**Kick-off: 13-inch quadcopter radio repeater**

Survey, inspection and search teams lose their working drone's link behind ridges and buildings. They need a second aircraft that hovers in clear sight of both ends and passes video and control on. We will sell it direct to these teams, about 150 a year.

**Flight.** It uses the 13-inch propellers and 28.8 V nominal charging equipment that the customers already own. It must hover for 33 minutes on a planned 1,050 W and land with a fifth of the charge left. It holds position over the ground by day without satellite navigation and gives the pilot a forward view. Ready to fly, it weighs no more than 8 kg and fits 900 x 900 mm on the ground and 500 mm in height, antennas included, to suit the crews' vehicle racks.

**Radio.** Video arrives at 6.1 to 7.2 GHz from ahead and leaves at 5.8 GHz. Commands arrive at 868 to 915 MHz and leave at 2,520 to 2,600 MHz. The aircraft's own link is at 2.4 GHz. Video reception must hold on the horizon while the aircraft leans forward by up to 15 degrees. The relay radios must come off as a unit, and be switched and charged apart from the aircraft.

**Use.** Work is outdoors, up to 40 °C, with dust and passing drizzle but not steady rain. It must survive a flat landing at 1.5 m/s with nothing but the landing gear touching the ground. Crews must be able to change a motor in the field without soldering, and to make the propellers safe by pulling one connector.

**Cost.** Aim for 3,000 euros in parts and assembly, and no more than 8,000 euros of tooling for the whole product. Suppliers and processes are open.

The designer's answer:

**What hovering costs**

I start with a mass budget of 6.2 kg, so each rotor lifts 15.2 N. A 330 mm disc has 0.0855 m², which gives an induced speed of 8.6 m/s and 131 W of ideal power. With a rotor efficiency of 0.6 and 0.85 for motor and controller, four rotors draw about 1,030 W, in line with the planned 1,050 W. Thirty-three minutes with a fifth left needs 1,050 x 0.55 / 0.8 = 722 Wh. Forty 21700 cells, eight in series and five in parallel, hold 28.8 V x 25 Ah = 720 Wh. A sixth row would add 20% energy but 0.56 kg of cells, and stretch the hover by only about 5%. I stay with five.

The 900 mm limit leaves room to spread the rotors. On a 560 mm diagonal their discs stand 66 mm apart and sweep a square of 726 mm.

At 5,500 rpm each shaft needs 218 W / 576 rad/s = 0.38 N m. I buy 4315-class outrunners good for 0.5 N m lasting and 1.0 peak, so full thrust is about 40 N a rotor. At 380 rpm/V the peak takes 40 A a motor, 160 A in all, and the main plug is rated at 180 A.

**Arms that are also the landing springs**

The horn and the battery both hang below the body, so I put the legs under the motors, where the skids stand 396 mm apart and leave the middle free. The arms then take every landing in bending.

Round tubes would need clamps at both ends. Flat arms bolt straight between two plates and come off the same router as the rest of the frame. I choose carbon-epoxy sheet, called up as each piece's stock: aluminium would weigh about 1.7 times as much at equal size. An arm 16 wide and 8 thick, free for 227 mm beyond its outer bolt, has 3EI/L³ = 9.6 N/mm at 55 GPa. At 1.5 m/s the aircraft brings 7.0 J. Four arms absorb that in 19 mm, at 183 N each. At the outer bolt hole, with 15.5 mm of width left, that is 183 x 227 / 165 = 250 MPa, against the 600 MPa the sheet is bought to, the hole's notch left out. The body is stopped at 118 m/s², 12 g, and I use that for everything it carries.

The leg socket sits under the motor on the motor's own screws. Four a machine make 600 a year, enough to justify one mould, in glass-filled nylon. Steel limiters take the screws' pull. The other plastic pieces that I make are sintered from nylon powder, which needs no tools, apart from the horn's cover, printed in ASA. The tooling limit decides this.

**Keeping a narrow beam on the horizon**

A horn with a 128 mm mouth has a vertical beam of about 51λ/b, 17 to 20 degrees across the band. Fixed to the body, it would lose the horizon at 15 degrees of lean, so it tilts. On top, above radios that reach 345 mm, it would stand about 530 mm high when tilted. It therefore goes under the nose, well away from the 5.8 GHz transmitter at the tail.

It swings from 2.5 degrees down to 18.5 up. The moving parts weigh about 0.35 kg, centred some 0.13 m ahead of the axis: 0.44 N m. The double-shaft servo gives 1.1 lasting and 3.4 at stall. Its gears would not hold the horn without power, nor enjoy a landing, so one cheek of the servo's hanger runs on as a finger with a rubber tip, on which the horn rests. There its lip is 41 mm above the ground. A landing takes 19 of that, and the buffer's give about 4 more.

The flare is two bent aluminium sheets welded to a milled WR137 feed. Commands leave by a rod antenna with brass elements on a crossbar at 411 mm, above the propellers.

**A body that is also an air duct**

The electronics stand between a middle plate and a deck 45 mm apart. The boxed-in units give off about 36 W. Two litres of air a second warm by 15 K in carrying that away, so two 30 mm fans sit in bulkheads across the body and blow aft. Air enters through water-repellent mesh beside the nose and leaves through the tail. Both side covers come off with two screws each and bare the sockets. Thin leads pass the fans in slots behind the covers, and the battery's leads pass under the rear fan.

The battery hangs on two straps between three rubber-faced stops. Its yellow plug under the tail is the one connector to pull. The branches are fused, but two only at the converters' end; those fuses must move to the speed controller. A short in the main leads could still cause a fire, so the pack has its own fuse, on its rear end. A blown one would drop the aircraft, so it is rated at 250 A, far above the 160 A peak. Only a short blows it: at some 15 mΩ a cell the pack has 15 x 8 / 5 = 24 mΩ, through which 28.8 V drives 1,200 A.

Each motor's leads run in a sleeve on top of its arm to a keyed plug beside the motor. The repeater has its own 14.4 V pack, switch plug and regulator, all on one deck that four long bolts hold through a riser.

**Putting it together**

The middle plate gets its nuts, standoffs and tail first, then arms, lower plate, battery plate and braces. Motors, legs and skids follow, then electronics, fans, nose and servo. The top deck closes the body. The repeater is built on the bench and bolted down, the body's leads are plugged in from the sides, and the covers go on. Horn, antennas, packs and propellers come last.

**Check**

- Size: met. 764 mm long with the horn raised, 726 wide, 454 high, within 900 x 900 x 500.
- Mass: met, under 8 kg. The budget is 6.2 kg, but my tally of the pieces comes nearer 7.0, still to be weighed.
- Hover: 33 minutes at 6.2 kg, but missed at 7.0. Power grows with mass to the 1.5, to 1,260 W, and 576 Wh then last 27 minutes. The planned 1,050 W is missed with it. At least 0.8 kg must come off, and where has to be worked out, for a sixth row of cells would reach only 29 minutes. Failing that, will the buyer take a shorter hover? Even 6.2 kg leaves no margin for the efficiencies I assumed, so the hover is to be timed.
- Propellers and 28.8 V charging: met in diameter and voltage. Whether the customers' hubs fit the 6 mm shafts, and their chargers the QS8 plug, is to be asked.
- Horizon at 15 degrees of lean: met by the travel, 18.5 degrees. Link quality is to be tested.
- Radio bands: covered by the chosen units. The relay's 2,520 MHz lies close to the aircraft's own 2.4 GHz link, and its 5.8 GHz to the 6.1 it receives, so interference is to be tested.
- Position hold and forward view: provided by a downward camera under the tail and a tilting one in the nose; hold is to be tested.
- Landing at 1.5 m/s: the horn's clearance meets it by calculation, even at 7.0 kg, where the arms give 20 mm, bear about 270 MPa and leave 17 mm under the horn. Their strength at the notch isn't shown: a drilled arm must be bent to breaking before release. Sockets and printed tees are to be tested.
- 40 °C, dust and drizzle: drizzle is missed as drawn, the rest is to be tested. The motors are open and the repeater's coated regulator lies in the open. The open radio tray needs a lid.
- Motor change without soldering: met, if spare motors carry their plugs. A cable tie to cut and replace, one plug, the propeller's nut and four screws, which also free that leg's socket.
- Single safety connector: met. All the motors' current passes the yellow plug.
- Repeater off as a unit, with its own supply: met for the radios on top. The horn stays on the nose and its lead is unscrewed.
- Cost: not costed; parts and tooling both await quotes. Flat routed sheet, a single mould and printed covers serve it.

Losing one rotor loses the aircraft, and it could fall on someone. So the manual must keep people off the ground under it, and around it as far out as it hovers high; a risk assessment must show whether that is enough.

Some weak spots stay open. The centre of mass lies an estimated 18 mm ahead of the rotors' middle; a second set of stop holes moves the battery 20 mm aft and wins back 20 x 2.95 / 7.0 = 8.4. Untrimmed, the front motors need 0.38 x 7.0 / 6.2 x 216 / 198 = 0.47 N m of their lasting 0.5, so more mass must move aft. The horn hides part of the camera's view from about 13 degrees down, or 8 when held level in a 15-degree lean, and cannot itself look steeply down. The buyer must say if that serves.

The weight saving, the shift of mass aft, the moved fuses and the tray's lid are not in the model that follows. Its release waits for them and for the arm's breaking test; only the weight saving may give way to an agreed shorter hover.

design.py (build123d, millimetres) builds the pieces and their assembly, and ends with product, the parts list, where each made piece names the folder of its shop programs. Its other words: bodies: what moves as one, the first standing still; joins: how the copies of a body hold; joints: a tree, each at 0 in the pose drawn; holds_by: the pair that keeps a setting, or hand, or load; stops: copies that meet at the end of a range; cables: drawn only; order: each copy with the way it comes from, and how far; show: about six seconds of the product at work; yearly: how many are made in a year; spec: the ratings, loads, sizes and flows of such a product; drives: what moves each axis; balances: it walks, flies, swims or balances. Part 1 of 4:

FILE: design.py
"""13-inch quadcopter that carries a radio repeater. x points to the horn, y to the left, z up."""
from functools import cache
from math import acos, atan2, cos, degrees, pi, radians, sin, sqrt, tan

from build123d import *


# ---------------------------------------------------------------- sizes
CUT, KEEP = Mode.SUBTRACT, Mode.INTERSECT
UP, DOWN, FORE, AFT, LEFT, RIGHT = (0, 0, 1), (0, 0, -1), (1, 0, 0), (-1, 0, 0), (0, 1, 0), (0, -1, 0)
SIDES = (1, -1)

# Holes for fasteners
M2_FREE, M3_FREE, M4_FREE = 2.4, 3.4, 4.5
PILOT_SMALL, PILOT, PILOT_FILLED = 1.7, 2.3, 2.5  # for 2.2 and 2.9 thread-forming screws; the last in glass-filled nylon
INSERT_D, INSERT_L = 4, 5  # M3 heat-set insert
SINK_D = {3: 6.8, 4: 9}  # ISO 10642 countersinks
SMA_D, SMA_PITCH, SMA_HOLE, SMA_AF = 6.35, 0.706, 6.5, 8  # SMA, 1/4-36 UNS
PRESS_NUT_HOLE, SPACER_AF, SMA_KEY = 5.4, 5.5, SMA_AF + 0.3  # M4 press nut; M3 hexagon spacer; the slot that keeps a jack from turning
LEAD_IN, SHORT_SCREW_L = 0.5, 4.5

CARBON_SHEET = "T700 carbon-epoxy sheet, 0.2 plies laid 0/90 and symmetric under 3K twill faces, 0 degrees along x, 55 GPa and 600 MPa in bending at least"
CARBON_TUBE = "T700 carbon-epoxy tube, roll-wrapped 0/90 under a 3K twill face, 70 GPa along it at least"

# Levels of the airframe
PLATE_T, ARM_T, BRACE_T, POST_H, RISER_H, SPACER_H = 3, 8, 4, 45, 37, 15
ARM_Z = 188
LOWER_Z = ARM_Z - PLATE_T
MID_Z = ARM_Z + ARM_T
FLOOR_Z = MID_Z + PLATE_T
DECK_Z = FLOOR_Z + POST_H
RISER_Z = DECK_Z + PLATE_T
RELAY_Z = RISER_Z + RISER_H
SHELF_Z = RELAY_Z + PLATE_T
BED_Z = LOWER_Z - SPACER_H - PLATE_T

# Rotors: corner, angle of the first blade, hand (1 turns anticlockwise from above)
MOTOR_R = 280
MOTOR_XY = MOTOR_R / sqrt(2)
ROTORS = {"front left": (45, 22, 1), "rear left": (135, 33, -1), "rear right": (225, 6, 1), "front right": (315, 70, -1)}
CORNERS = [corner for corner, _, _ in ROTORS.values()]

# Arms and braces
ARM_W, ARM_ROOT_W, ARM_ROOT_R, ARM_PAD_D, ARM_RELIEF_D = 16, 20, 26, 50, 12
ARM_BOLT_R, ARM_TAPER = (33, 53), (70, 100)
MOTOR_PCD = 30  # four M4, the 43-class motor's pattern
BRACE_R, BRACE_OFF, BRACE_W, BRACE_EYE_D, BRACE_PAD = 183, 8, 8, 10, (48, 12)
BRACE_LINE, BRACE_HALF = (BRACE_R + BRACE_OFF) / sqrt(2), (BRACE_R - BRACE_OFF) / sqrt(2)
SLEEVE_R, SLEEVE_W, SLEEVE_H, SLEEVE_WALL = (48, 210), 9.4, 6.5, 0.5
SLEEVE_RAMP, SLEEVE_RISE, SLEEVE_BEND = (57, 76), 8, 12  # it lies on a saddle over the outer arm bolt
SADDLE_R, SADDLE_W, SADDLE_POCKET, SADDLE_ROOF, ROOT_TIE_R = (47.5, 72), 10.4, 8.4, 1.5, 81
MOTOR_PLUG_R, MOTOR_PLUG_L, MOTOR_PLUG_H, MOTOR_PLUG_PITCH, GUARD_R, GUARD_T, GUARD_HEM = 235, 13, 7, 5, (238, 250), 1.6, 3
GRIP_GROOVE, GRIP_DEPTH = (9.5, 11.5), 1  # across the motor's plug
TIE_R, TIE_W, TIE_T, TIE_SQUEEZE = (200, 242), 4, 1, 1
BRACE_TIE_X, COAX_Z = (-66, -40), 1.6

# Plates
HUB_HALF, HUB_CORNER, INSIDE_R = 45, 8, 4
BODY_HALF, DECK_HALF, WALL = 30, 24, 2
MID_X, DECK_X, COVER_X, BED_X = (-98, 128), (-94, 112), (-62, 94), (-72, 90)
POST_D, POST_THREAD, TAP_RUN_OUT, PILLAR_EDGE = 6, 9, 2, 0.3
TAIL_POST, REAR_POST, MIDDLE_POST, FRONT_POST = (-88, 13.5), (-38, 19), (38, 19), (101, 22)
SPACER_D, RISER_TUBE_D = 10, 6
# Windows for leads: x, width, corner, the plate's underside
WINDOWS = {"Battery lead edging": ((-54, -38), 24, INSIDE_R, MID_Z), "Servo lead edging": ((94, 103), 16, 3, MID_Z),
           "Pack lead edging": ((-38, -22), 24, INSIDE_R, RELAY_Z)}
EDGING_T, EDGING_LIP = 0.8, 1.2

# Landing gear
LEG_D, SKID_D, BAR_D, TUBE_WALL, TUBE_PLAY, PRINT_PLAY = 14, 16, 14, 1, 0.2, 0.4
SKID_L, BAR_L, PLUG_HEAD, PLUG_L = 548, 316, 4, 10
TEE_D, TEE_L, TEE_H, TEE_FACE = 21, 22, 31, 12
SKID_Z = TEE_D / 2
LEG_Z, LEG_L, LEG_BOLT_Z, LEG_SCREW_Z, LEG_PILOT, LEG_BOSS = 20, 148, 30, 137, 10, 12.5
SOCKET_H, SOCKET_D, SOCKET_DISC_H, SOCKET_SEAT, SOCKET_NECK_Z, SOCKET_WALL, SOCKET_RIB, SOCKET_DRAIN = 65, 21, 17, 7, -28, 2.6, 1.8, 12
GUSSET_L, GUSSET_FOOT, GUSSET_T = 54, 21, 4.4
BUMPER_R, BUMPER_Z, BUMPER_W = 28.5, (-10, 15), 28
DRAFT, DEEP_DRAFT, LIMITER_D = 1.5, 0.6, 6
LEG_SEAT = LEG_Z + LEG_L - ARM_Z

# Motor, 4315 class
MOTOR_D, MOTOR_H, BASE_T, BASE_RIM, SHAFT_D, SHAFT_TOP = 51, 35, 5, 7, 6, 65
STATOR_D, STATOR_BORE, STATOR_Z, SLOTS, TOOTH_W, POLES, AIR_GAP, BELL_WALL = 43, 19, (11, 26), 12, 3.6, 14, 0.4, 1.5
MAGNET_T, MAGNET_ARC, FLUX_RING_Z, SPIGOT_T = 1.5, 0.75, (BASE_RIM + 0.8, STATOR_Z[1] + 2), 1  # the arc is a magnet's share of the pole pitch
FLUX_RING_R = STATOR_D / 2 + AIR_GAP + MAGNET_T
BEARING_D, BEARING_W, BEARING_Z, CLIP_T, COLLAR_T = 15, 5, (2, 24), 0.7, 1.5  # 696, DIN 6799 5
PROP_Z, PROP_HUB_D, PROP_HUB_H, PROP_PITCH = 36, 22, 13, 203
BLADE = [(7, 13, 6, 7), (18, 17, 4.6, 9.5), (34, 26, 3.6, 12), (56, 31, 3.2, 13), (84, 29, 2.6, 13.5), (114, 23, 2, 14),
         (142, 17, 1.5, 14), (158, 13.5, 1.1, 14), (164.8, 11, 0.8, 14)]  # radius, chord, thickness, height
BLADE_STEEPEST = 29

# Flight battery: 8S5P of 21700 cells lying across the aircraft
CELL_D, CELL_L, CELL_PITCH, SERIES, PARALLEL = 21.2, 70, 21.6, 8, 5
PAD_T, FILM, BOARD_T, BUSBAR_T = 2, 0.5, 1, 0.3
PACK_FUSE, PACK_FUSE_Z = (11, 18, 70), -10  # depth, width, height; it stands on the rear end board, under the leads
PACK_X, PACK_HALF, PACK_TRIM = 16, 37.5, 20  # here the aircraft is a little nose-heavy; a second set of holes takes the pack's stops further aft to trim it
PACK_L = (SERIES - 1) * CELL_PITCH + CELL_D + 2 * (BOARD_T + FILM)
PACK_H = (PARALLEL - 1) * CELL_PITCH + CELL_D + 2 * FILM
PACK_Z = BED_Z - PAD_T - PACK_H / 2
STRAP_W, STRAP_T, STRAP_X = 20, 1.5, (-56, 62)
BUCKLE_L, BUCKLE_BAR, BUCKLE_Z = 22, 2.5, 20  # on the right side, above the pack's middle
STOP_SIZE, STOP_H, STOP_GRIP, STOP_Y, BUFFER_D, BUFFER_T, BUFFER_DROP = 14, 17, 11, 31, 10, 3, 11.5
STOP_REACH = PACK_L / 2 + BUFFER_T + STOP_SIZE / 2
# The main plug stands 37 ahead of the rear brace: 14 to pull it, and 23 for its leads to turn down at three diameters' radius
QS8_X, QS8_L, QS8_W, QS8_H, QS8_PINS, QS8_PULL = -71.5, (20, 26), 27, 13.5, 6.75, 14  # lengths: plug, socket
QS8_EAR, QS8_EAR_T, QS8_SHROUD, QS8_CUPS = (QS8_X + 4, 22), 4, 15.5, 22.5
MAIN_LEAD_D, BRACE_EDGING_L = 6.3, 40  # 8 AWG

# Carrier's electronics
PCB_T, STACK, STACK_GAP, UPPER_GAP = 1.6, 30.5, 6, 14  # 30.5 flight-stack pattern
GROMMET_H, GROMMET_D, GROMMET_WAIST, EYELET_D, EYELET_FLANGE = 5, 7, 5.2, 4, 0.5
ESC_Z = FLOOR_Z + STACK_GAP
GROMMET_Z = ESC_Z + PCB_T + UPPER_GAP
FC_Z = GROMMET_Z + (GROMMET_H - PCB_T) / 2
ESC_SIZE, ESC_PADS, FC_SIZE, USB_SIZE, USB_PORT = (56, 50), (8, 14, 20), 39, (9, 3.2), (14, 8)  # USB-C, and room for its plug
SINK_X, SINK_HALF, SINK_WAIST, SINK_BASE, SINK_FINS, FIN_T, FIN_PITCH = (-22, 21), 18.5, 11, 1.5, 8.5, 1, 3
REG_SIZE, REG_HOLES, REG_GAP, REG_X, RELAY_REG_X = (50, 44), (42, 36), 3, 69.5, -78
# The regulator's sockets: x, y, pitch, height. 12 V is a JST PH and the others are JST XH, so that no 5 V plug fits it
REG_INLET, REG_12V, REG_5V = (-21, 0, 2.5, 7), (21, 7, 2, 6), (21, -7, 2.5, 7)
UNIT_SIZE, UNIT_H, UNIT_HOLES, AIR_UNIT_X, PROCESSOR_X = 33, 10, 25.5, -65.5, 69.5  # 25.5 board pattern
AIR_UNIT_FINS, PROCESSOR_FINS = 14, 7
CAP_D, CAP_L, CAP_BED, CAP_AT = 12.5, 25, 1, (-54, 11.4)
FUSE_AT, FUSE_SIZE, FUSE_HOLDER, FUSE_SEAT = (-54, -16), (10.9, 8.7, 3.8), (16, 7, 9), 2  # low-profile mini blade
CONVERTER_X, CONVERTER_W, CONVERTER_H = (107, 125), 30, 7

# Cooling. Two fans, both blowing aft, draw 2 litres of air a second in beside the nose, over the finned units and out through the tail: 36 W warm it by 15 K
BODY_FAN, BODY_FAN_T, BODY_FAN_BORE, BODY_FAN_HOLES, BODY_FAN_HOLE_D = 30, 10, 28, 24, 3.2  # the standard 30 mm frame
BODY_FAN_Z, ARROW_L, ARROW_Z, ARROW_DEPTH = {1: 16, -1: 29.5}, 8, 7, 0.6  # height of the front and of the rear fan; the arrow on their frames
INTAKE_L, INTAKE_Z, INTAKE_POST, MESH_T, MESH_LAP = 10.5, (2.5, 35.5), 3.5, 0.5, 2.3  # the screened intakes take 13 Pa of the 70 that the two fans give in series
FRAME_X, FRAME_ARCH, COVER_SCREW_Z = (31, 43), (29, 14), 18
LANES, LANE_Y, LANE_Z, LANE_PITCH, LANE_DEPTH = 5, 25.8, 26, 2.3, 4.4  # the thin leads pass the fans in slots behind the covers
INTAKE_X = (COVER_X[1], COVER_X[1] + INTAKE_L)
TAIL_VENTS, TAIL_VENT_Z, TAIL_OUTLET_X = (-80, -86, -92, -98, -104), (12, 33), (-126, -101)

# Covers, nose and tail
SLEEVE_OD, SLEEVE_ID, TAIL_RING_H, SHOULDER_Z, LEAD_NOTCH = 10, 6.4, 10, 39, (9, 44, 13)
TAIL = [(-62, 30, 0, 48, 5), (-98, 21, 0, 48, 3), (-112, 17, 4, 38, 2), (-128, 15, 14, 27, 1), (-246, 15, 14, 27, 1)]  # x, half width, underside, top, bevel
TAIL_Z = FLOOR_Z + TAIL[-1][2]
FLOW_X, FLOW_EARS, XT60_X, XT60_L, XT60_H, XT60_EARS, XT60_DROP = -220, 19, -173, 30, 8.5, 11.5, 7
NOSE_X, NOSE_HALF, NOSE_RING_X, NOSE_RING_D, NOSE_NECK_D = (105, 129), 27, (141, 145), 56, 53
NOSE_FLOOR, NOSE_SIDE_SCREW = INSERT_L + 2.5, (120, 42)
NOSE_BOLTS = [(x, side * 9) for x in (111.5, 121.5) for side in SIDES]
DOME_Z, DOME_R, DOME_SKIRT, DOME_L, DOME_WALL, DOME_FLANGE, DOME_PCD, DOME_LUG, DOME_SCREWS = 223, 26, 14, 45, 1.2, 1.5, 58, 6, 6
CAMERA_X, CAMERA_SIZE, CAMERA_PIN, GIMBAL_EARS, VIDEO_LEAD_Y = 164, 19, 5, 17, -18.5

# Blade antennas on the side braces
HOLDER_X, HOLDER_SCREWS, HOLDER_H, HOLDER_OUT, HOLDER_SMA_Z, PANEL_T = 8, 16, 19, 13, 10, 3
KNUCKLE, KNUCKLE_D, PADDLE_L, PADDLE_W, PADDLE_T, PADDLE_OFF = 16.5, 13, 132, 12, 7, 11.5
PADDLE_LEAN = (8, 21)

# Horn and its tilt
# The horn is drawn on its stop, 41 above the skids' soles. A landing at 1.5 m/s sinks the body by 19, and the buffer lets the lip down 4 more: 18 are left
PIVOT, HORN_DROOP, HORN_UP = (138, 0, 162), 2.5, 21
FINGER_W, FINGER_NECK, TRIM_NOSE, TRIM_WALL, TRIM_L = 16, 10, 2.5, 1, 9  # the hanger's stop finger and its rubber tip
SERVO_X, SERVO_HALF, SERVO_H, DISC_D, DISC_PCD = (-30, 10), 19, 20, 20, 14
SERVO_SCREWS = [(-26, 3), (-26, -3), (-16, 0)]
SHEET_T, BEND_R, HANGER_X = 2, 2, (107, 126)
BRACKET_X, BRACKET_HALF, BRACKET_EAR, BRACKET_FLANGE, BRACKET_DROP = 33, 23, 11, 12, 66
HORN_Z, FEED_L, FEED_W, FEED_FLANGE, FEED_FLANGE_T, FEED_BOLTS = -44, 55, 38, 41, 3, 20
# WR137 guide for 6.1 to 7.2 GHz, with one mode from 4.5 to 8.6. The back wall is a quarter wave behind the probe, and a quarter-wave step matches it to the flare
GUIDE_W, GUIDE_H, GUIDE_R, GUIDE_BACK, GUIDE_STEP_H, GUIDE_STEP_L, PROBE_X, PROBE_PIN = 34.85, 15.8, 5.5, 13, 23.5, 15, 27, 10
FEED_PANEL, FEED_PANEL_DEPTH, FEED_TOP_DEPTH, FEED_PANEL_R = (42, 24), 0.5, 1.5, 3.5
FEED_POCKET_X, FEED_POCKET_W, FEED_POCKET_DEPTH = (12, 38), 30, 9.5  # lightens the underside
FEED_THREAD, FEED_SIDE_SCREW, FEED_SIDE_THREAD = 7, (12, 15), 6
PROBE_SEAT = FEED_W / 2 - FEED_TOP_DEPTH
BOOT_D, BOOT_R, BOOT_BEND = 5, 50, 22
FLARE_L, FLARE_T, FLARE_R, THROAT_W, MOUTH_W, RADOME_W, RADOME_T, RADOME_LIP, BOND = 150, 1, 1, 35, 128, 133, 2, 6, 0.5

# Repeater
RISER_X, RISER_HALF, RISER_FRONT, RISER_RIBS = (31, 113), 27, 116, (21, 30)
RISER_FRONT_SCREW = (113.8, 18)  # x, z, in the front seam
RISER_SCREWS = [(x, y + RISER_TUBE_D / 2 + SHORT_SCREW_L, z) for (x, y), z in ((MIDDLE_POST, 20), (FRONT_POST, 25.5))]  # their tips keep the tubes in the riser
RELAY_X, RELAY_WIDE, RELAY_NARROW = (-146, 114), 39.5, 14
TRAY_X, TOWER_X, BAY_X, TRAY_HALF, BAY_HALF, TRAY_H, TOWER_H, BAY_H = 6, 85, (106, 117), 28, 20, 29, 56, 58
TRAY_SCREWS = [(x, side * 21) for x in (54, 78) for side in SIDES]
VRX_Z, VRX_SIZE, VRX_SCREWS, VRX_WINDOW, JACK_Y, JACK_Z = 5, (8, 32, 35), 13, (17, 24), 10, 47
BAY_SCREWS = [(109.5, 9), (109.5, 15.5)]  # x, z; their tips steady the receiver from both sides
TX_X, TX_Y, TX_H, TX_SCREWS, XT30_AT = (12, 66), (-15, -1), 44, (26, 52), (50, 30)
HOOP_X, HOOP_IN, HOOP_OUT, HOOP_BAR, HOOP_TOP = (-13, 3), 29, 37, 105, 130
HOOP_SCREWS = [(x, side * 33) for x in (-13, -1) for side in SIDES]
BAR_X, BAR_Z, COLLAR_D, SLIT, PINCH, BAR_TIE_Y = -17, 411, 21, 1.5, (-3, 17), -66
CLAMP_Y, CLAMP_W, CLAMP_LUG, CLAMP_BOLT, CLAMP_PINCH = 98, 18, 26, (-1, -20), -12
BOOM_Z, BOOM_W, BOOM_H, BOOM_END, DRIVEN_X, DRIVEN_GAP, DRIVEN_BLOCK = 387, 8, 9, 136, 71, 4, 33
ROD_PLAY, NUT_POCKET = 0.3, 2
FEED_LINE_D, BOOM_TIE_X, POT_SIZE, POT_FLOOR = 2, (20, 56), (6.4, 14), 1.5  # RG178; the pocket in which its joints are potted
BOOM_Y = -CLAMP_Y + CLAMP_W / 2 + BOOM_W / 2
# The rod antenna is a Yagi for 2520 to 2600 MHz, above the carrier's own link. Its long driven element shows about 225 ohm, which a half-wave loop of the
# feed line, a 4 to 1 balun, matches to 50 ohm: VSWR 1.6 or less and 8 dBi, of which the three short rods give 3. The loop is trimmed on an analyser
BALUN_L = 41
# Brass rods: x, diameter, length, foot above the boom's axis
RODS = {"Reflector rod": (37, 4, 134, -67), "Driven rod": (DRIVEN_X, 4, 47, DRIVEN_GAP / 2), "Long director": (84, 3, 49, -34),
        "Tuning stub": (105, 6, 29, -27), "Short director": (134, 3, 35, -27)}
SMALL_PACK_X, SMALL_PACK_HALF, SMALL_PACK_H, CUP_X, PACK_PAD_X = (-121, -43), 44, 23, (-48, -41), (-94, -62)
CUP_SCREWS, CUP_SLOT = [(-36, side * 30) for side in SIDES], 8
# The repeater's plug, an XT30, stands out at the deck's left edge; lengths: plug, socket
PACK_PLUG_AT, XT30_W, XT30_H, XT30_L, XT30_NOSE, XT30_PINS, XT30_GROOVE = (-24.5, RELAY_WIDE), 10.2, 5.2, (12, 13.5), 6, 2.5, (-10.5, -8.5)
BRIDGE_X, BRIDGE_TOP, BRIDGE_HALF, BRIDGE_SCREW_Y = -82, 20.5, 37.5, 33.5
CRADLE_X, CRADLE_HALF, CRADLE_T, CRADLE_SCREWS = (-194, -104), 16, 8, [(-141, 7), (-141, -7), (-131, 0)]
VTX_X, VTX_HALF, VTX_H, VTX_SCREWS, FAN_X, FAN_SIZE, FAN_H, FAN_HOLES = (-214, -138), 10, 9, (-186, -150), -122, 20, 6, 16
HOOD_X, HOOD_H, HOOD_ROOF, HOOD_LEADS = (-172, -106), 12, 1.5, 3
HOOD_SCREWS = [(x, side * 13) for x in (-166, -111) for side in SIDES]
DIPOLE_AT, DIPOLE_L, DIPOLE_BLOCK, DIPOLE_SCREWS, DIPOLE_POST = (-187, -17.5, 274), 152, (14, 9, 25), 4.5, 10.5
RX_AT, RX_SIZE = (-158, -8, 278), (14, 3, 17)
STALK_D, STALK_R, STALK_BEND, STALK_L, STALK_CAP = 4.6, 68, 77, 64, (21, 16)


# ---------------------------------------------------------------- features
def both(*points):
    """Each point and its mirror image across the centre line."""
    return [(x, side * y) for x, y in points for side in SIDES]


def grid(dx, dy, x=0):
    return both((x - dx / 2, dy / 2), (x + dx / 2, dy / 2))


def ring(d, count, start=0):
    return [(d / 2 * cos(a), d / 2 * sin(a)) for a in (radians(start + k * 360 / count) for k in range(count))]


def about(size, middle=0):
    return middle - size / 2, middle + size / 2


def mirrored(half):
    """A closed outline from its half on the +y side."""
    return half + [(c[0], -c[1], *c[2:]) for c in reversed(half) if c[1]]


def outline(corners, radius=0):
    """A sketch through corners (u, v) or (u, v, radius)."""
    with BuildSketch() as sketch:
        Polygon(*[c[:2] for c in corners], align=None)
        for c in corners:
            if r := c[2] if len(c) > 2 else radius:
                fillet(sketch.vertices().sort_by_distance((*c[:2], 0))[0], r)
    return sketch.sketch


def oblong(u, v, radius=0):
    return outline([(u[0], v[0]), (u[1], v[0]), (u[1], v[1]), (u[0], v[1])], radius)


def prism(axis, sketch, span, mode=Mode.ADD):
    """Extrudes a sketch over a span of x (sketch in y, z), y (in x, z) or z (in x, y)."""
    low, high = sorted(span)
    plane = {"x": Plane.YZ.offset(low), "y": Plane.XZ.offset(-high), "z": Plane.XY.offset(low)}[axis]
    extrude(plane * sketch, high - low, dir=plane.z_dir, mode=mode)


def block(x, y, z, mode=Mode.ADD):
    with Locations(tuple(sum(s) / 2 for s in (x, y, z))):
        Box(*(abs(s[1] - s[0]) for s in (x, y, z)), mode=mode)


def circles(d, points):
    with BuildSketch() as sketch:
        with Locations(*points):
            Circle(d / 2)
    return sketch.sketch


def rounds(axis, d, points, span, mode=Mode.ADD):
    """Round bosses along an axis."""
    prism(axis, circles(d, points), span, mode)


def holes(axis, d, points, span):
    rounds(axis, d, points, span, CUT)


def turned(profile, mode=Mode.ADD):
    """Revolves a profile of (radius, z) about z."""
    revolve((Plane.XZ * outline(profile)).faces(), Axis.Z, mode=mode)


def mouth(d, origin, way):
    """A lead-in chamfer on the bore that opens at origin toward way."""
    with Locations(Plane(origin, z_dir=way)):
        Cone(d / 2 - LEAD_IN, d / 2 + LEAD_IN, 2 * LEAD_IN, align=(Align.CENTER, Align.CENTER, Align.MAX), mode=CUT)


def countersinks(size, points):
    """ISO 10642 seats in the underside of a plate."""
    with Locations(*[Plane((x, y, 0), z_dir=DOWN) for x, y in points]):
        CounterSinkHole({3: M3_FREE, 4: M4_FREE}[size] / 2, SINK_D[size] / 2, PLATE_T, 90)


def lean(height, angle=DRAFT):
    return abs(height) * tan(radians(angle))


def drafted(sketch, z, height, angle=DRAFT, mode=Mode.ADD):
    """Extrudes a sketch from a level, up or down; it narrows as it goes."""
    extrude(Plane.XY.offset(z) * sketch, height, taper=angle, mode=mode)


def hexagon(af, span, mode=Mode.ADD):
    prism("z", outline(ring(af / cos(pi / 6), 6)), span, mode)


def tube(d, bore, length):
    with BuildPart() as piece:
        rounds("z", d, [(0, 0)], (0, length))
        holes("z", bore, [(0, 0)], (0, length))
    return piece.part


CENTRE = [(0, 0)]
POSTS = both(TAIL_POST, REAR_POST, MIDDLE_POST, FRONT_POST)
RISER_POSTS = both(MIDDLE_POST, FRONT_POST)
INNER_BOLTS, OUTER_BOLTS = (ring(2 * r, 4, 45) for r in ARM_BOLT_R)
MOTOR_HOLES = ring(MOTOR_PCD, 4, 45)
STOP_BOLTS = both((PACK_X + STOP_REACH, STOP_Y)) + [(PACK_X - STOP_REACH, 0)]
UNIT_SCREWS = grid(UNIT_HOLES, UNIT_HOLES, AIR_UNIT_X) + grid(UNIT_HOLES, UNIT_HOLES, PROCESSOR_X)


# ---------------------------------------------------------------- carbon plates
def make_arm():
    root, half, lug = ARM_ROOT_W / 2, ARM_W / 2, BRACE_OFF + BRACE_EYE_D / 2
    with BuildPart() as piece:
        with BuildSketch() as plan:
            add(outline(mirrored([(ARM_ROOT_R, root, 3), (ARM_TAPER[0], root, 40), (ARM_TAPER[1], half, 40), (BRACE_R - 16, half, 8), (BRACE_R - 5, lug, 5),
                                  (BRACE_R + 5, lug, 5), (BRACE_R + 16, half, 8), (MOTOR_R, half)])))
            with Locations((MOTOR_R, 0)):
                Circle(ARM_PAD_D / 2)
            fillet(plan.vertices().filter_by_position(Axis.X, MOTOR_R - ARM_PAD_D / 2, MOTOR_R - 20), 10)
        extrude(amount=ARM_T)
        holes("z", M4_FREE, [(r, 0) for r in ARM_BOLT_R] + [(MOTOR_R + x, y) for x, y in MOTOR_HOLES], (0, ARM_T))
        holes("z", M3_FREE, both((BRACE_R, BRACE_OFF)), (0, ARM_T))
        holes("z", ARM_RELIEF_D, [(MOTOR_R, 0)], (0, ARM_T))  # clears the shaft's clip
    return piece.part


def make_brace():
    half, eye, (pad_l, pad_w) = BRACE_W / 2, BRACE_EYE_D / 2, BRACE_PAD
    end = [(pad_l / 2, pad_w / 2, 10), (pad_l / 2 + 10, half, 10), (BRACE_HALF - 14, half, 10), (BRACE_HALF - 6, eye, 10), (BRACE_HALF + eye, eye, 4.5)]
    with BuildPart() as piece:
        prism("z", outline(mirrored([(-x, y, r) for x, y, r in reversed(end)] + end)), (0, BRACE_T))
        holes("z", M3_FREE, [(x, 0) for x in (-BRACE_HALF, -HOLDER_SCREWS, 0, HOLDER_SCREWS, BRACE_HALF)], (0, BRACE_T))
    return piece.part


def make_lower_plate():
    with BuildPart() as piece:
        prism("z", oblong(about(2 * HUB_HALF), about(2 * HUB_HALF), HUB_CORNER), (0, PLATE_T))
        holes("z", M4_FREE, INNER_BOLTS + OUTER_BOLTS, (0, PLATE_T))
        holes("z", 30, CENTRE, (0, PLATE_T))
        holes("z", M4_FREE, grid(STACK, STACK), (0, PLATE_T))  # a key reaches the stack's bolts
    return piece.part


def window(name, grow=0):
    (rear, front), width, corner, _ = WINDOWS[name]
    return oblong((rear - grow, front + grow), about(width + 2 * grow), corner + grow)


def make_middle_plate():
    with BuildPart() as piece:
        prism("z", outline(mirrored([(MID_X[0], TAIL[1][1], 3), (COVER_X[0], BODY_HALF, 10), (-HUB_HALF, BODY_HALF, INSIDE_R), (-HUB_HALF, HUB_HALF, HUB_CORNER),
                                     (HUB_HALF, HUB_HALF, HUB_CORNER), (HUB_HALF, BODY_HALF, INSIDE_R), (NOSE_X[0], BODY_HALF, 10), (MID_X[1], NOSE_HALF, 3)])), (0, PLATE_T))
        holes("z", PRESS_NUT_HOLE, INNER_BOLTS + OUTER_BOLTS, (0, PLATE_T))
        holes("z", M3_FREE, grid(STACK, STACK) + NOSE_BOLTS + both(QS8_EAR), (0, PLATE_T))
        countersinks(3, POSTS + grid(*REG_HOLES, REG_X))
        for name in ("Battery lead edging", "Servo lead edging"):
            prism("z", window(name), (0, PLATE_T), CUT)
    return piece.part


def deck_outline(grow=0):
    rear = TAIL[1][1] - TAIL[1][4]
    return outline(mirrored([(DECK_X[0] - grow, rear + grow, 3), (COVER_X[0], DECK_HALF + grow, 10), (COVER_X[1] + 2.5, DECK_HALF + grow, 2),
                             (COVER_X[1] + 2.5, RISER_HALF + 2, 2), (DECK_X[1], RISER_HALF + 2, 3)]))


def make_top_deck():
    with BuildPart() as piece:
        prism("z", deck_outline(), (0, PLATE_T))
        holes("z", M3_FREE, POSTS, (0, PLATE_T))
        holes("z", M2_FREE, UNIT_SCREWS, (0, PLATE_T))
    return piece.part


def battery_windows(thickness):
    """A key reaches the stack's bolts, and each inner arm bolt comes out, with the battery plate in place."""
    prism("z", oblong((-20, 20), about(36), 6), (0, thickness), CUT)
    holes("z", 7.6, INNER_BOLTS, (0, thickness))


def make_battery_plate():  # two ears in front and a tongue behind carry the pack's stops
    edge, bolt, (inner, outer) = PACK_HALF + 3.5, OUTER_BOLTS[0][0], about(STOP_SIZE, STOP_Y)
    rear, front = (about(STRAP_W + 1, x) for x in STRAP_X)
    tongue, ear = STOP_BOLTS[2][0] - PACK_TRIM - STOP_SIZE / 2, STOP_BOLTS[0][0] + STOP_SIZE / 2
    with BuildPart() as piece:
        prism("z", outline(mirrored([(tongue, STOP_SIZE / 2 + 1, 3), (BED_X[0], STOP_SIZE - 1, INSIDE_R), (BED_X[0], edge, 2), (rear[0] - 2, edge, 1), (rear[0] - 2, PACK_HALF, 2),
                                     (-HUB_HALF + 1, PACK_HALF, 2), (-HUB_HALF + 1, HUB_HALF, 4), (-bolt + 7, HUB_HALF, 4), (-bolt + 14, PACK_HALF - 2, 6),
                                     (bolt - 14, PACK_HALF - 2, 6), (bolt - 7, HUB_HALF, 4), (HUB_HALF, HUB_HALF, 4), (HUB_HALF, PACK_HALF, 2),
                                     (front[1] + 2, PACK_HALF, 2), (front[1] + 2, edge, 1), (BED_X[1], edge, 10), (ear, outer, 3), (ear, inner, 3),
                                     (BED_X[1] + 12, inner, 6), (BED_X[1], inner - 12, 6)])), (0, PLATE_T))
        countersinks(4, OUTER_BOLTS)
        holes("z", M4_FREE, STOP_BOLTS + [(x - PACK_TRIM, y) for x, y in STOP_BOLTS], (0, PLATE_T))
        battery_windows(PLATE_T)
    return piece.part


def make_repeater_deck():
    with BuildPart() as piece:
        prism("z", outline(mirrored([(RELAY_X[0], RELAY_NARROW, 4), (-116, RELAY_NARROW, 6), (-100, RELAY_WIDE, 6), (6, RELAY_WIDE, 4),
                                     (16, TRAY_HALF + 2, 6), (RELAY_X[1], TRAY_HALF + 2, 4)])), (0, PLATE_T))
        holes("z", M3_FREE, RISER_POSTS + TRAY_SCREWS + HOOP_SCREWS + CUP_SCREWS + CRADLE_SCREWS, (0, PLATE_T))
        countersinks(3, grid(*REG_HOLES, RELAY_REG_X) + both((BRIDGE_X, BRIDGE_SCREW_Y)))
        prism("z", window("Pack lead edging"), (0, PLATE_T), CUT)
        holes("z", 6, [(x, sum(TX_Y) / 2) for x in TX_SCREWS], (0, PLATE_T))  # room for screw heads
    return piece.part


def make_battery_pad():
    with BuildPart() as piece:
        prism("z", oblong((BED_X[0] + 2, BED_X[1] - 5), about(2 * BODY_HALF + 2), 5), (0, PAD_T))
        battery_windows(PAD_T)
    return piece.part


def make_pack_pad():  # lies between the screw heads and keeps the repeater's cells off them
    with BuildPart() as piece:
        prism("z", oblong(PACK_PAD_X, about(2 * BRIDGE_SCREW_Y - 10), 3), (0, PAD_T))
    return piece.part


# ---------------------------------------------------------------- turned pieces and tubes
def spacer(d, bore, length):
    edge = PILLAR_EDGE
    with BuildPart() as piece:
        turned([(bore / 2, 0), (d / 2 - edge, 0), (d / 2, edge), (d / 2, length - edge), (d / 2 - edge, length), (bore / 2, length)])
    return piece.part


def make_standoff():
    edge, core, depth = PILLAR_EDGE, 2.5, POST_THREAD + TAP_RUN_OUT
    with BuildPart() as piece:
        turned([(0, depth + 0.75), (core / 2, depth), (core / 2, POST_THREAD), (1.5, POST_THREAD), (1.5, 0), (POST_D / 2 - edge, 0), (POST_D / 2, edge),
                (POST_D / 2, POST_H / 2), (0, POST_H / 2)])
        mirror(about=Plane.XY.offset(POST_H / 2))
    return piece.part


def make_battery_spacer():
    return spacer(SPACER_D, M4_FREE, SPACER_H)


def make_riser_tube():  # keeps the bolts' pull off the printed riser
    return spacer(RISER_TUBE_D, M3_FREE, RISER_H)


# Carbon tubes
LEG_HOLES = [(LEG_BOLT_Z - LEG_Z, 90), (LEG_SCREW_Z - LEG_Z, 45), (LEG_SCREW_Z - LEG_Z, 135)]  # drilled both ways, so one leg serves each corner
SKID_HOLES = [(SKID_L / 2 + side * MOTOR_XY, 90) for side in SIDES]
CROSS_HOLE = M3_FREE  # each is placed from the z = 0 end of its tube


def drilled_tube(d, length, crossings):
    with BuildPart() as piece:
        add(tube(d, d - 2 * TUBE_WALL, length))
        for z, angle in crossings:
            with Locations(Pos(0, 0, z) * Rot(0, 0, angle) * Rot(0, 90, 0)):
                Cylinder(CROSS_HOLE / 2, 2 * d, mode=CUT)
    return piece.part


def make_leg():
    return drilled_tube(LEG_D, LEG_L, LEG_HOLES)


def make_skid():
    return drilled_tube(SKID_D, SKID_L, SKID_HOLES)


def make_crossbar():
    return drilled_tube(BAR_D, BAR_L, [])


def make_rod(name):
    _, d, length, _ = RODS[name]
    with BuildPart() as piece:
        rounds("z", d, CENTRE, (0, length))
    return piece.part


# ---------------------------------------------------------------- moulded piece
def socket_cup(wall):
    """The cup under the motor with the foot of its bumper; with a wall, the room inside it."""
    rim, low, neck = ARM_PAD_D / 2 - wall, wall - SOCKET_DISC_H, SOCKET_D / 2 + 1.8 - wall
    bulge, half = BUMPER_R - wall, BUMPER_W / 2 - wall
    with BuildPart() as cup:
        turned([(0, 0), (bulge, 0), (bulge - lean(BUMPER_Z[0]), BUMPER_Z[0] + wall / 2), (rim - 1.5, low + 3.6), (0, low + 3.6)])
        drafted(oblong((0, MOTOR_D), (-half, half)), 0, low, mode=KEEP)
        turned([(0, 0), (rim, 0), (rim - lean(low + 4), low + 4, 2), (neck, low), (0, low)])
    return cup.part


def leg_socket_moulding():
    """Its top lies under the arm's pad; -x points along the arm."""
    r, bore, (_, top) = SOCKET_D / 2, LEG_D + TUBE_PLAY, BUMPER_Z
    inner = BUMPER_R - SOCKET_WALL
    with BuildPart() as bumper:
        turned([(inner, 0), (BUMPER_R, 0), (BUMPER_R - lean(top), top, 0.8), (inner + lean(top), top)])
        drafted(oblong((0, MOTOR_D), about(BUMPER_W)), 0, top, mode=KEEP)
    # Cored from the top round a rib and the screws' bosses
    with BuildPart() as hollow:
        add(socket_cup(SOCKET_WALL))
        turned([(0, 1 - SOCKET_DISC_H + SOCKET_WALL), (r - 1.5, 1 - SOCKET_DISC_H + SOCKET_WALL), (r - 2.5, LEG_SEAT + SOCKET_WALL), (0, LEG_SEAT + SOCKET_WALL)])
        drafted(oblong(about(3 * BUMPER_R), about(SOCKET_RIB + 2 * lean(LEG_SEAT, DEEP_DRAFT))), LEG_SEAT, -LEG_SEAT, DEEP_DRAFT, CUT)
        drafted(circles(11, MOTOR_HOLES), -SOCKET_SEAT, SOCKET_SEAT, mode=CUT)
        drafted(circles(13, MOTOR_HOLES), LEG_SEAT, SOCKET_WALL - SOCKET_SEAT - LEG_SEAT, mode=CUT)
    with BuildPart() as piece:
        prism("y", outline([(0, 0), (-GUSSET_L, 0), (lean(6) - GUSSET_L, -6, 3), (-GUSSET_FOOT, -SOCKET_H, 8), (0, -SOCKET_H)]), about(GUSSET_T))
        drafted(oblong((-2 * GUSSET_L, r), about(GUSSET_T)), 0, -SOCKET_H, DEEP_DRAFT, KEEP)
        add(socket_cup(0))
        add(bumper.part)
        turned([(0, -SOCKET_DISC_H), (r + 1.8, -SOCKET_DISC_H), (r, SOCKET_NECK_Z), (r - lean(SOCKET_H + SOCKET_NECK_Z, DEEP_DRAFT), -SOCKET_H, 1), (0, -SOCKET_H)])
        drafted(oblong((0, LEG_BOSS), about(7), 1), -SOCKET_DISC_H, LEG_SCREW_Z - ARM_Z + SOCKET_DISC_H - 4.5, DEEP_DRAFT)  # gives the leg's screw its depth of thread
        add(hollow.part, mode=CUT)
        drafted(circles(LEG_D, CENTRE), -SOCKET_H, SOCKET_H + LEG_SEAT, DEEP_DRAFT, CUT)
        drafted(circles(SOCKET_DRAIN, CENTRE), 0, LEG_SEAT, mode=CUT)
        mouth(bore, (0, 0, -SOCKET_H), DOWN)
        holes("z", LIMITER_D, MOTOR_HOLES, (-SOCKET_SEAT, 0))
        drafted(circles(8.7, MOTOR_HOLES), SOCKET_NECK_Z, -SOCKET_SEAT - SOCKET_NECK_Z, mode=CUT)
        block(about(TIE_W + 1, TIE_R[1] - MOTOR_R), about(GUSSET_T), (-TIE_T - 0.6, 0), CUT)  # the cable tie passes here
    return piece.part


def make_leg_socket():
    screw = [(0, LEG_SCREW_Z - ARM_Z)]
    with BuildPart() as piece:
        add(leg_socket_moulding())
        holes("z", LEG_D + TUBE_PLAY, CENTRE, (-SOCKET_H, LEG_SEAT))  # reamed, so that the leg's seat has no draft
        turned([(0, LEG_SEAT), (LEG_D / 2, LEG_SEAT), (0, LEG_SEAT + lean(LEG_D / 2, 31))], CUT)
        holes("x", PILOT_FILLED, screw, (-LEG_PILOT, LEG_BOSS))  # the screw bites in both walls and pins the leg
    return piece.part


# ---------------------------------------------------------------- printed pieces
def make_tee():
    leg, skid = LEG_D + PRINT_PLAY, SKID_D + PRINT_PLAY
    bolts = [(0, 0), (0, LEG_BOLT_Z - SKID_Z)]
    with BuildPart() as piece:
        turned([(0, 0), (TEE_D / 2 - 0.5, 0), (TEE_D / 2 - 0.5, TEE_H, 1), (0, TEE_H)])
        rounds("x", TEE_D, CENTRE, about(TEE_L))
        rounds("y", 7.5, bolts, about(2 * TEE_FACE))
        holes("x", skid, CENTRE, about(TEE_L))
        holes("z", leg, CENTRE, (LEG_Z - SKID_Z, TEE_H))
        holes("z", leg - 4, CENTRE, (0, TEE_H))
        holes("y", CROSS_HOLE, bolts, about(2 * TEE_D))
        mouth(leg, (0, 0, TEE_H), UP)
        for side in SIDES:
            mouth(skid, (side * TEE_L / 2, 0, 0), (side, 0, 0))
    return piece.part


def make_lead_guard():
    """A saddle with a rib in the groove of the motor's plug; a cable tie draws it down."""
    half, top = ARM_W / 2 + PRINT_PLAY / 2, ARM_T + MOTOR_PLUG_H
    with BuildPart() as piece:
        prism("x", outline([(-half - GUARD_T, GUARD_HEM), (half + GUARD_T, GUARD_HEM), (half + GUARD_T, top + GUARD_T, 2), (-half - GUARD_T, top + GUARD_T, 2)]), GUARD_R)
        block(GUARD_R, (-half, half), (0, top), CUT)
        block(about(GRIP_GROOVE[1] - GRIP_GROOVE[0] - PRINT_PLAY, MOTOR_PLUG_R + sum(GRIP_GROOVE) / 2), (-half, half), (top - GRIP_DEPTH + PRINT_PLAY / 2, top))
    return piece.part


def make_lead_saddle():
    """Caps the outer arm bolt and its nut, and carries the motor's leads from the middle plate down to the arm; z = 0 is the arm's top."""
    (inner, outer), (crest, foot) = SADDLE_R, SLEEVE_RAMP
    step = (HUB_HALF - HUB_CORNER) * sqrt(2) + HUB_CORNER + PRINT_PLAY
    with BuildPart() as piece:
        prism("y", outline([(inner, PLATE_T), (step, PLATE_T), (step, 0), (foot, 0), (crest, SLEEVE_RISE, SLEEVE_BEND), (inner, SLEEVE_RISE, 1)]), about(SADDLE_W))
        block((outer, foot), about(SADDLE_W), (0, SLEEVE_RISE), CUT)
        holes("z", SADDLE_POCKET, [(ARM_BOLT_R[1], 0)], (0, SLEEVE_RISE - SADDLE_ROOF))
    return piece.part


def make_battery_stop():
    """Hangs from the battery plate; its buffer looks toward -x."""
    with BuildPart() as piece:
        prism("z", oblong(about(STOP_SIZE), about(STOP_SIZE), 1.5), (-STOP_H, 0))
        holes("z", M4_FREE, CENTRE, (-STOP_H, 0))
        holes("z", 7.6, CENTRE, (-STOP_H, -STOP_GRIP))
    return piece.part


def fan_frame(end):
    """A bulkhead that slides down over two standoffs, holds a fan and takes the covers' screws; end 1 is the front one"""
    (x, y), (web, back), inner = MIDDLE_POST, FRAME_X, BODY_HALF - WALL
    fan_z, lanes = BODY_FAN_Z[end], (LANE_Z - 1.3, LANE_Z + (LANES - 1) * LANE_PITCH + 1.3)
    side = [(inner, 0), (inner, SHOULDER_Z - 1.5), (DECK_HALF, POST_H - 2.2), (DECK_HALF, POST_H)]
    tip, heel = about(ARROW_L, end * sum(FRAME_X) / 2)
    arrow = [(tip, ARROW_Z), *[(heel, z) for z in about(ARROW_L / 2, ARROW_Z)]]  # points aft: the fan's own arrow is set the same way
    with BuildPart() as piece:
        prism("x", outline(side + [(-u, v) for u, v in reversed(side)]), (end * web, end * back))
        block((end * (back - BODY_FAN_T), end * back), about(BODY_FAN + PRINT_PLAY), (0, POST_H), CUT)
        prism("z", oblong(about(SLEEVE_ID, end * x), about(2 * y + SLEEVE_ID), SLEEVE_ID / 2 - 0.1), (0, POST_H), CUT)
        holes("x", BODY_FAN_BORE, [(0, fan_z)], (end * web, end * back))
        holes("x", M3_FREE, [(s * BODY_FAN_HOLES / 2, fan_z + BODY_FAN_HOLES / 2) for s in SIDES], (end * web, end * back))
        for s in SIDES:
            mouth(SLEEVE_ID, (end * x, s * y, 0), DOWN)
            holes("y", INSERT_D, [(end * x, COVER_SCREW_Z)], (s * y, s * inner))
            block((end * web, end * back), (s * (inner - LANE_DEPTH), s * inner), lanes, CUT)
            prism("y", outline(arrow), (s * (inner - ARROW_DEPTH), s * inner), CUT)
        if end < 0:  # the battery's leads pass under the rear fan
            block((end * web, end * back), about(FRAME_ARCH[0]), (0, FRAME_ARCH[1]), CUT)
    return piece.part


def make_front_fan_frame():
    return fan_frame(1)


def make_rear_fan_frame():
    return fan_frame(-1)


def side_cover(side):
    """Two screws hold it; with it off, all sockets and the fuse lie open."""
    inner, rim, top = BODY_HALF - WALL, DECK_HALF + 0.3, POST_H + PLATE_T - 0.3
    section = [(inner, 0), (BODY_HALF, 0), (BODY_HALF, SHOULDER_Z), (rim + 1.2, top), (rim, top), (rim, POST_H - 2), (inner, SHOULDER_Z - 1)]
    near, far, high = LEAD_NOTCH
    wall, frame = (side * (inner - 1), side * BODY_HALF), (COVER_X[1], INTAKE_X[1] + INTAKE_POST)
    with BuildPart() as piece:
        prism("x", outline([(side * y, z) for y, z in section]), (COVER_X[0] + 0.3, COVER_X[1]))
        # The intake's frame laps over the nose, and a lip shuts it under the deck. Drops that pass its mesh drain through the servo lead's window
        block(frame, (side * inner, side * BODY_HALF), (0, POST_H - 0.3))
        block((frame[0], NOSE_X[0] - 0.5), (side * (rim + 1.2), side * inner), (POST_H - WALL, POST_H - 0.3))
        prism("y", oblong(INTAKE_X, INTAKE_Z, 1.5), wall, CUT)
        holes("y", M3_FREE, [(x, COVER_SCREW_Z) for x, _ in (REAR_POST, MIDDLE_POST)], wall)
        # The motor leads leave over the arms' roots
        for end in SIDES:
            prism("y", outline([(end * near, 0), (end * far, 0), (end * far, high, 3), (end * near, high, 3)]), wall, CUT)
        if side > 0:  # the flight controller's USB port
            prism("y", oblong(about(USB_PORT[0]), about(USB_PORT[1], FC_Z - FLOOR_Z - USB_SIZE[1] / 2), 2.5), wall, CUT)
    return piece.part


def make_left_cover():
    return side_cover(1)


def make_right_cover():
    return side_cover(-1)


def make_intake_mesh():
    """Black water-repellent polyester mesh, 0.25 aperture and half open, glued in behind a cover's intake. Its weave is left out"""
    with BuildPart() as piece:
        prism("z", oblong(about(INTAKE_L + 2 * MESH_LAP), about(INTAKE_Z[1] - INTAKE_Z[0] + 2 * MESH_LAP), 1), (0, MESH_T))
    return piece.part


def tail_sections(wall):
    for k, (x, half, low, high, bevel) in enumerate(TAIL):
        half, low, high = half - wall, low + wall, high - wall
        yield Plane.YZ.offset(x + wall * (k == len(TAIL) - 1)) * outline([(-half, low), (half, low), (half, high - 1.6 * bevel), (half - bevel, high),
                                                                         (bevel - half, high), (-half, high - 1.6 * bevel)])

def make_tail():
    _, half, low, high, _ = TAIL[-1]
    flow = [(FLOW_X + side * FLOW_EARS, 0) for side in SIDES]
    with BuildPart() as piece:
        loft(list(tail_sections(0)), ruled=True)
        loft(list(tail_sections(WALL)), ruled=True, mode=CUT)
        prism("z", outline(mirrored([(DECK_X[0], TAIL[1][1] - WALL), (COVER_X[0], BODY_HALF - WALL - 0.5)])), (0, WALL), CUT)
        # Rings that slide over the last standoffs, and bosses by which the battery socket's bolts draw it down on the plate
        for foot in (0, POST_H - TAIL_RING_H):
            rounds("z", SLEEVE_OD, both(TAIL_POST), (foot, foot + TAIL_RING_H))
            for x, y in both(TAIL_POST):
                block(about(2 * WALL, x), (y, y * 1.62), (foot, foot + TAIL_RING_H - 2))
        rounds("z", 2 * INSERT_D, both(QS8_EAR), (0, INSERT_L + 3))
        for x, y in both(QS8_EAR):
            block(about(3 * WALL, x), (y, y * 1.26), (0, INSERT_L + 3))
        holes("z", SLEEVE_ID, both(TAIL_POST), (0, POST_H))
        holes("z", INSERT_D, both(QS8_EAR), (0, INSERT_L + 3))
        # The cooling air leaves through the left wall and the underside
        for x in TAIL_VENTS:
            prism("y", oblong(about(3.5, x), TAIL_VENT_Z, 1.5), (half, BODY_HALF), CUT)
        for side in SIDES:
            prism("z", oblong(TAIL_OUTLET_X, about(9.5, side * 6.5), 3), (0, low + 4), CUT)
        prism("z", deck_outline(0.3), (POST_H, POST_H + PLATE_T), CUT)
        # Seats of the optical camera and the service socket
        rounds("z", 6, flow, (low, high - 1))
        block(about(20, XT60_X), about(2 * half), (low - XT60_DROP, low))
        block(about(16, XT60_X), about(15), (low - XT60_DROP, low), CUT)
        holes("z", PILOT_SMALL, flow, (low, low + 9))
        holes("z", PILOT_SMALL, both((XT60_X, XT60_EARS)), (low - XT60_DROP, low + WALL))
        holes("z", 9, [(FLOW_X, 0)], (low, low + WALL))
        prism("z", oblong((-150, -132), about(14), 4), (low, low + WALL), CUT)
    return piece.part


def make_nose():
    axis = [(0, DOME_Z - FLOOR_Z)]
    screws = [(y, z + axis[0][1]) for y, z in ring(DOME_PCD, DOME_SCREWS)]
    ears = [(0, axis[0][1] + side * GIMBAL_EARS) for side in SIDES]
    with BuildPart() as piece:
        prism("z", oblong(NOSE_X, about(2 * NOSE_HALF), 2), (0, POST_H))
        prism("y", outline([(RISER_FRONT + 1, POST_H), (RISER_FRONT + 3, POST_H + 5), (NOSE_X[1], POST_H + 5), (NOSE_X[1], POST_H)]), about(2 * NOSE_HALF - 10))
        rounds("x", NOSE_NECK_D, axis, (NOSE_X[1], NOSE_RING_X[0]))
        rounds("x", NOSE_RING_D, axis, NOSE_RING_X)
        rounds("x", DOME_LUG, screws, (NOSE_RING_X[0] - 2, NOSE_RING_X[1]))
        for side in SIDES:
            prism("y", oblong((NOSE_X[0] + 4, NOSE_X[1] - 4), (5, POST_H - 5), 2), (side * (NOSE_HALF - 0.8), side * NOSE_HALF), CUT)
        # Hollow, open to the body
        block((NOSE_X[0], NOSE_X[1] - WALL), about(2 * NOSE_HALF - 6), (NOSE_FLOOR, POST_H - WALL), CUT)
        holes("x", 38, axis, (NOSE_X[1] - WALL, NOSE_X[1] + WALL))
        holes("x", NOSE_NECK_D - 2 * WALL, axis, (NOSE_X[1] + WALL, NOSE_RING_X[0]))
        holes("x", 10, axis, NOSE_RING_X)
        holes("x", 7, [(VIDEO_LEAD_Y, axis[0][1])], NOSE_RING_X)
        rounds("x", DOME_LUG, ears, (NOSE_RING_X[0] - 4, NOSE_RING_X[1]))
        holes("x", PILOT_SMALL, screws + ears, (NOSE_RING_X[0] - 4, NOSE_RING_X[1]))
        holes("z", INSERT_D, NOSE_BOLTS, (0, NOSE_FLOOR))
        for side in SIDES:
            boss = (side * (NOSE_HALF - SHORT_SCREW_L - 1), side * NOSE_HALF)
            rounds("y", 5.4, [NOSE_SIDE_SCREW], boss)
            holes("y", PILOT_SMALL, [NOSE_SIDE_SCREW], boss)
    return piece.part


def make_antenna_holder():
    """Stands on a side brace; +y points outboard."""
    screws, half = [(side * HOLDER_SCREWS / 2, 0) for side in SIDES], HOLDER_SCREWS / 2 + 4
    with BuildPart() as piece:
        prism("z", oblong((-half, half), (-BRACE_PAD[1] / 2, HOLDER_OUT), 3), (0, HOLDER_H))
        chamfer(piece.edges().group_by(Axis.Z)[-1], 1.5)
        block(about(SMA_KEY), (-BRACE_PAD[1] / 2, HOLDER_OUT - PANEL_T), (3, HOLDER_H), CUT)  # its walls hold the jack's flats
        holes("y", SMA_HOLE, [(0, HOLDER_SMA_Z)], (0, HOLDER_OUT))
        holes("z", PILOT, screws, (0, 11))
    return piece.part


def make_riser():
    rear, front = RISER_X
    with BuildPart() as piece:
        prism("y", outline([(rear + 2, 0), (RISER_FRONT, 0), (RISER_FRONT, 7), (front, RISER_H), (rear + 1, RISER_H), (rear - 6, RISER_H - 11)]), about(2 * RISER_HALF))
        for side in SIDES:
            face = (side * (RISER_HALF - 1), side * (RISER_HALF + 3))
            prism("y", outline([(17, 0), (front - 6, 0), (front - 6, 4), (82, 4), (75, 10), (17, 10)]), face)
            for z in RISER_RIBS:
                prism("y", oblong((rear + 12, front - 6), about(3, z)), (face[0], side * (RISER_HALF + 1.5)))
            holes("y", 10, [(91, 11)], (side * (RISER_HALF - 1), face[1]))
        block((17, rear + 3), about(2 * RISER_HALF), (0, WALL))
        prism("y", outline([(RISER_FRONT - 1, 7), (RISER_FRONT + 1, 7), (front + 1, RISER_H), (front - 1, RISER_H)]), about(1.5), CUT)
        # Hollow, with a column round each bolt
        prism("z", oblong((rear + 4, front - 3), about(2 * RISER_HALF - 5), 2), (0, RISER_H), CUT)
        rounds("z", SLEEVE_OD, RISER_POSTS, (0, RISER_H))
        for x, y in both(MIDDLE_POST):
            block((rear + 3, x + 1), (y, y * 1.33), (0, RISER_H))
        for side in SIDES:
            for x, y, z in RISER_SCREWS:
                rounds("y", 6, [(x, z)], (side * (y - SHORT_SCREW_L), side * y))
                holes("y", 5, [(x, z)], (side * y, side * (y + 2)))
                holes("y", PILOT_SMALL, [(x, z)], (side * (y - SHORT_SCREW_L - 1), side * y))
        seat, high = RISER_FRONT_SCREW
        holes("x", 5, [(0, high)], (seat, RISER_FRONT))
        holes("x", PILOT_SMALL, [(0, high)], (seat - SHORT_SCREW_L - 1, seat))
        holes("z", SLEEVE_ID, RISER_POSTS, (0, RISER_H))
    return piece.part


def make_radio_tray():
    inner, panel = TRAY_HALF - WALL, BAY_X[1] - PANEL_T
    with BuildPart() as piece:
        prism("y", outline([(TRAY_X, 0), (BAY_X[0], 0), (BAY_X[0], TOWER_H, 2), (TOWER_X, TOWER_H, 2), (TOWER_X, TRAY_H, 2), (TRAY_X, TRAY_H, 3)]), about(2 * TRAY_HALF))
        block(BAY_X, about(2 * BAY_HALF), (0, BAY_H))
        block((TRAY_X + WALL, BAY_X[0] - WALL), about(2 * inner), (WALL, TOWER_H), CUT)
        block((TOWER_X, panel), about(2 * (BAY_HALF - WALL)), (WALL, BAY_H - 3), CUT)
        block((TRAY_X, TRAY_X + WALL), (1, 20), (10, TRAY_H), CUT)  # leads from the regulator
        # Front panel: the receiver's display, two sockets, a rib to each side
        prism("x", oblong(about(VRX_WINDOW[0]), about(VRX_WINDOW[1], VRX_Z + 23), 1), (panel, BAY_X[1]), CUT)
        for side in SIDES:
            block((BAY_X[1], BAY_X[1] + 1.5), (side * (BAY_HALF - 3), side * BAY_HALF), (0, BAY_H))
        block((panel - 2, panel), about(2 * BAY_HALF - WALL), (JACK_Z - SMA_KEY / 2 - 1.8, BAY_H - 2))  # two ribs hold the jacks' flats
        block((panel - 2, panel), about(2 * (BAY_HALF - WALL)), about(SMA_KEY, JACK_Z), CUT)
        holes("x", SMA_HOLE, [(side * JACK_Y, JACK_Z) for side in SIDES], (panel, BAY_X[1]))
        holes("x", M2_FREE, [(side * VRX_SCREWS, VRX_Z + 5) for side in SIDES], (panel, BAY_X[1]))
        holes("y", 2.5, [(50, TRAY_H - 5)], about(2 * TRAY_HALF))
        for side in SIDES:
            boss = (side * (VRX_SIZE[1] / 2 + PRINT_PLAY), side * (VRX_SIZE[1] / 2 + SHORT_SCREW_L))
            rounds("y", 6, BAY_SCREWS, boss)
            holes("y", PILOT_SMALL, BAY_SCREWS, boss)
        # Floor
        rounds("z", 7, TRAY_SCREWS, (0, 9))
        holes("z", PILOT, TRAY_SCREWS, (0, 8))
        holes("z", 7, RISER_POSTS, (0, WALL))
        holes("z", M2_FREE, [(x, sum(TX_Y) / 2) for x in TX_SCREWS], (0, WALL))
    return piece.part


def make_hoop():
    bar, (rear, front) = BAR_Z - SHELF_Z, HOOP_X
    arch = [(HOOP_IN, 0), (HOOP_OUT, 0), (HOOP_OUT, HOOP_BAR - 8, 20), (HOOP_OUT - 4, bar - 6)]
    with BuildPart() as piece:
        prism("x", outline(arch + [(-y, *rest) for y, *rest in reversed(arch)] + [(-HOOP_IN, HOOP_BAR, 7), (HOOP_IN, HOOP_BAR, 7)]), HOOP_X)
        for side in SIDES:
            prism("y", outline([(rear - 5, 0), (front, 0), (front, 30), (rear, 30), (rear - 5, 12)]), (side * HOOP_IN, side * HOOP_OUT))
        # The slit collar that grips the crossbar
        rounds("y", COLLAR_D, [(BAR_X, bar)], about(2 * HOOP_OUT))
        prism("y", oblong((BAR_X, front), (bar - 7, HOOP_TOP), 1), about(2 * HOOP_OUT - 4))
        holes("y", BAR_D + 0.1, [(BAR_X, bar)], about(2 * HOOP_OUT))
        for side in SIDES:
            mouth(BAR_D + 0.1, (BAR_X, side * HOOP_OUT, bar), (0, side, 0))
        block((BAR_X, front), about(2 * HOOP_OUT), about(SLIT, bar), CUT)
        holes("z", M3_FREE, both(PINCH), (HOOP_BAR - 1, HOOP_TOP))
        holes("z", PILOT, HOOP_SCREWS, (0, 11))
    return piece.part


def make_crossbar_clamp():
    """A slit collar about y, with its lug downward."""
    r, jaw = COLLAR_D / 2, 4.5
    with BuildPart() as piece:
        rounds("y", COLLAR_D, CENTRE, about(CLAMP_W))
        prism("y", outline([(-8, 0), (-8, -CLAMP_LUG, 4), (jaw, -CLAMP_LUG, 1), (jaw, -17), (r, -17, 2), (r, 0)]), about(CLAMP_W))
        holes("y", BAR_D + 0.1, CENTRE, about(CLAMP_W))
        for side in SIDES:
            mouth(BAR_D + 0.1, (0, side * CLAMP_W / 2, 0), (0, side, 0))
        block((jaw, jaw + SLIT), about(CLAMP_W), (-17, 0), CUT)
        holes("x", CROSS_HOLE, [(0, CLAMP_PINCH)], (jaw, r))
        holes("x", PILOT, [(0, CLAMP_PINCH)], (-7, jaw))
        holes("y", M3_FREE, [CLAMP_BOLT], about(CLAMP_W))
    return piece.part
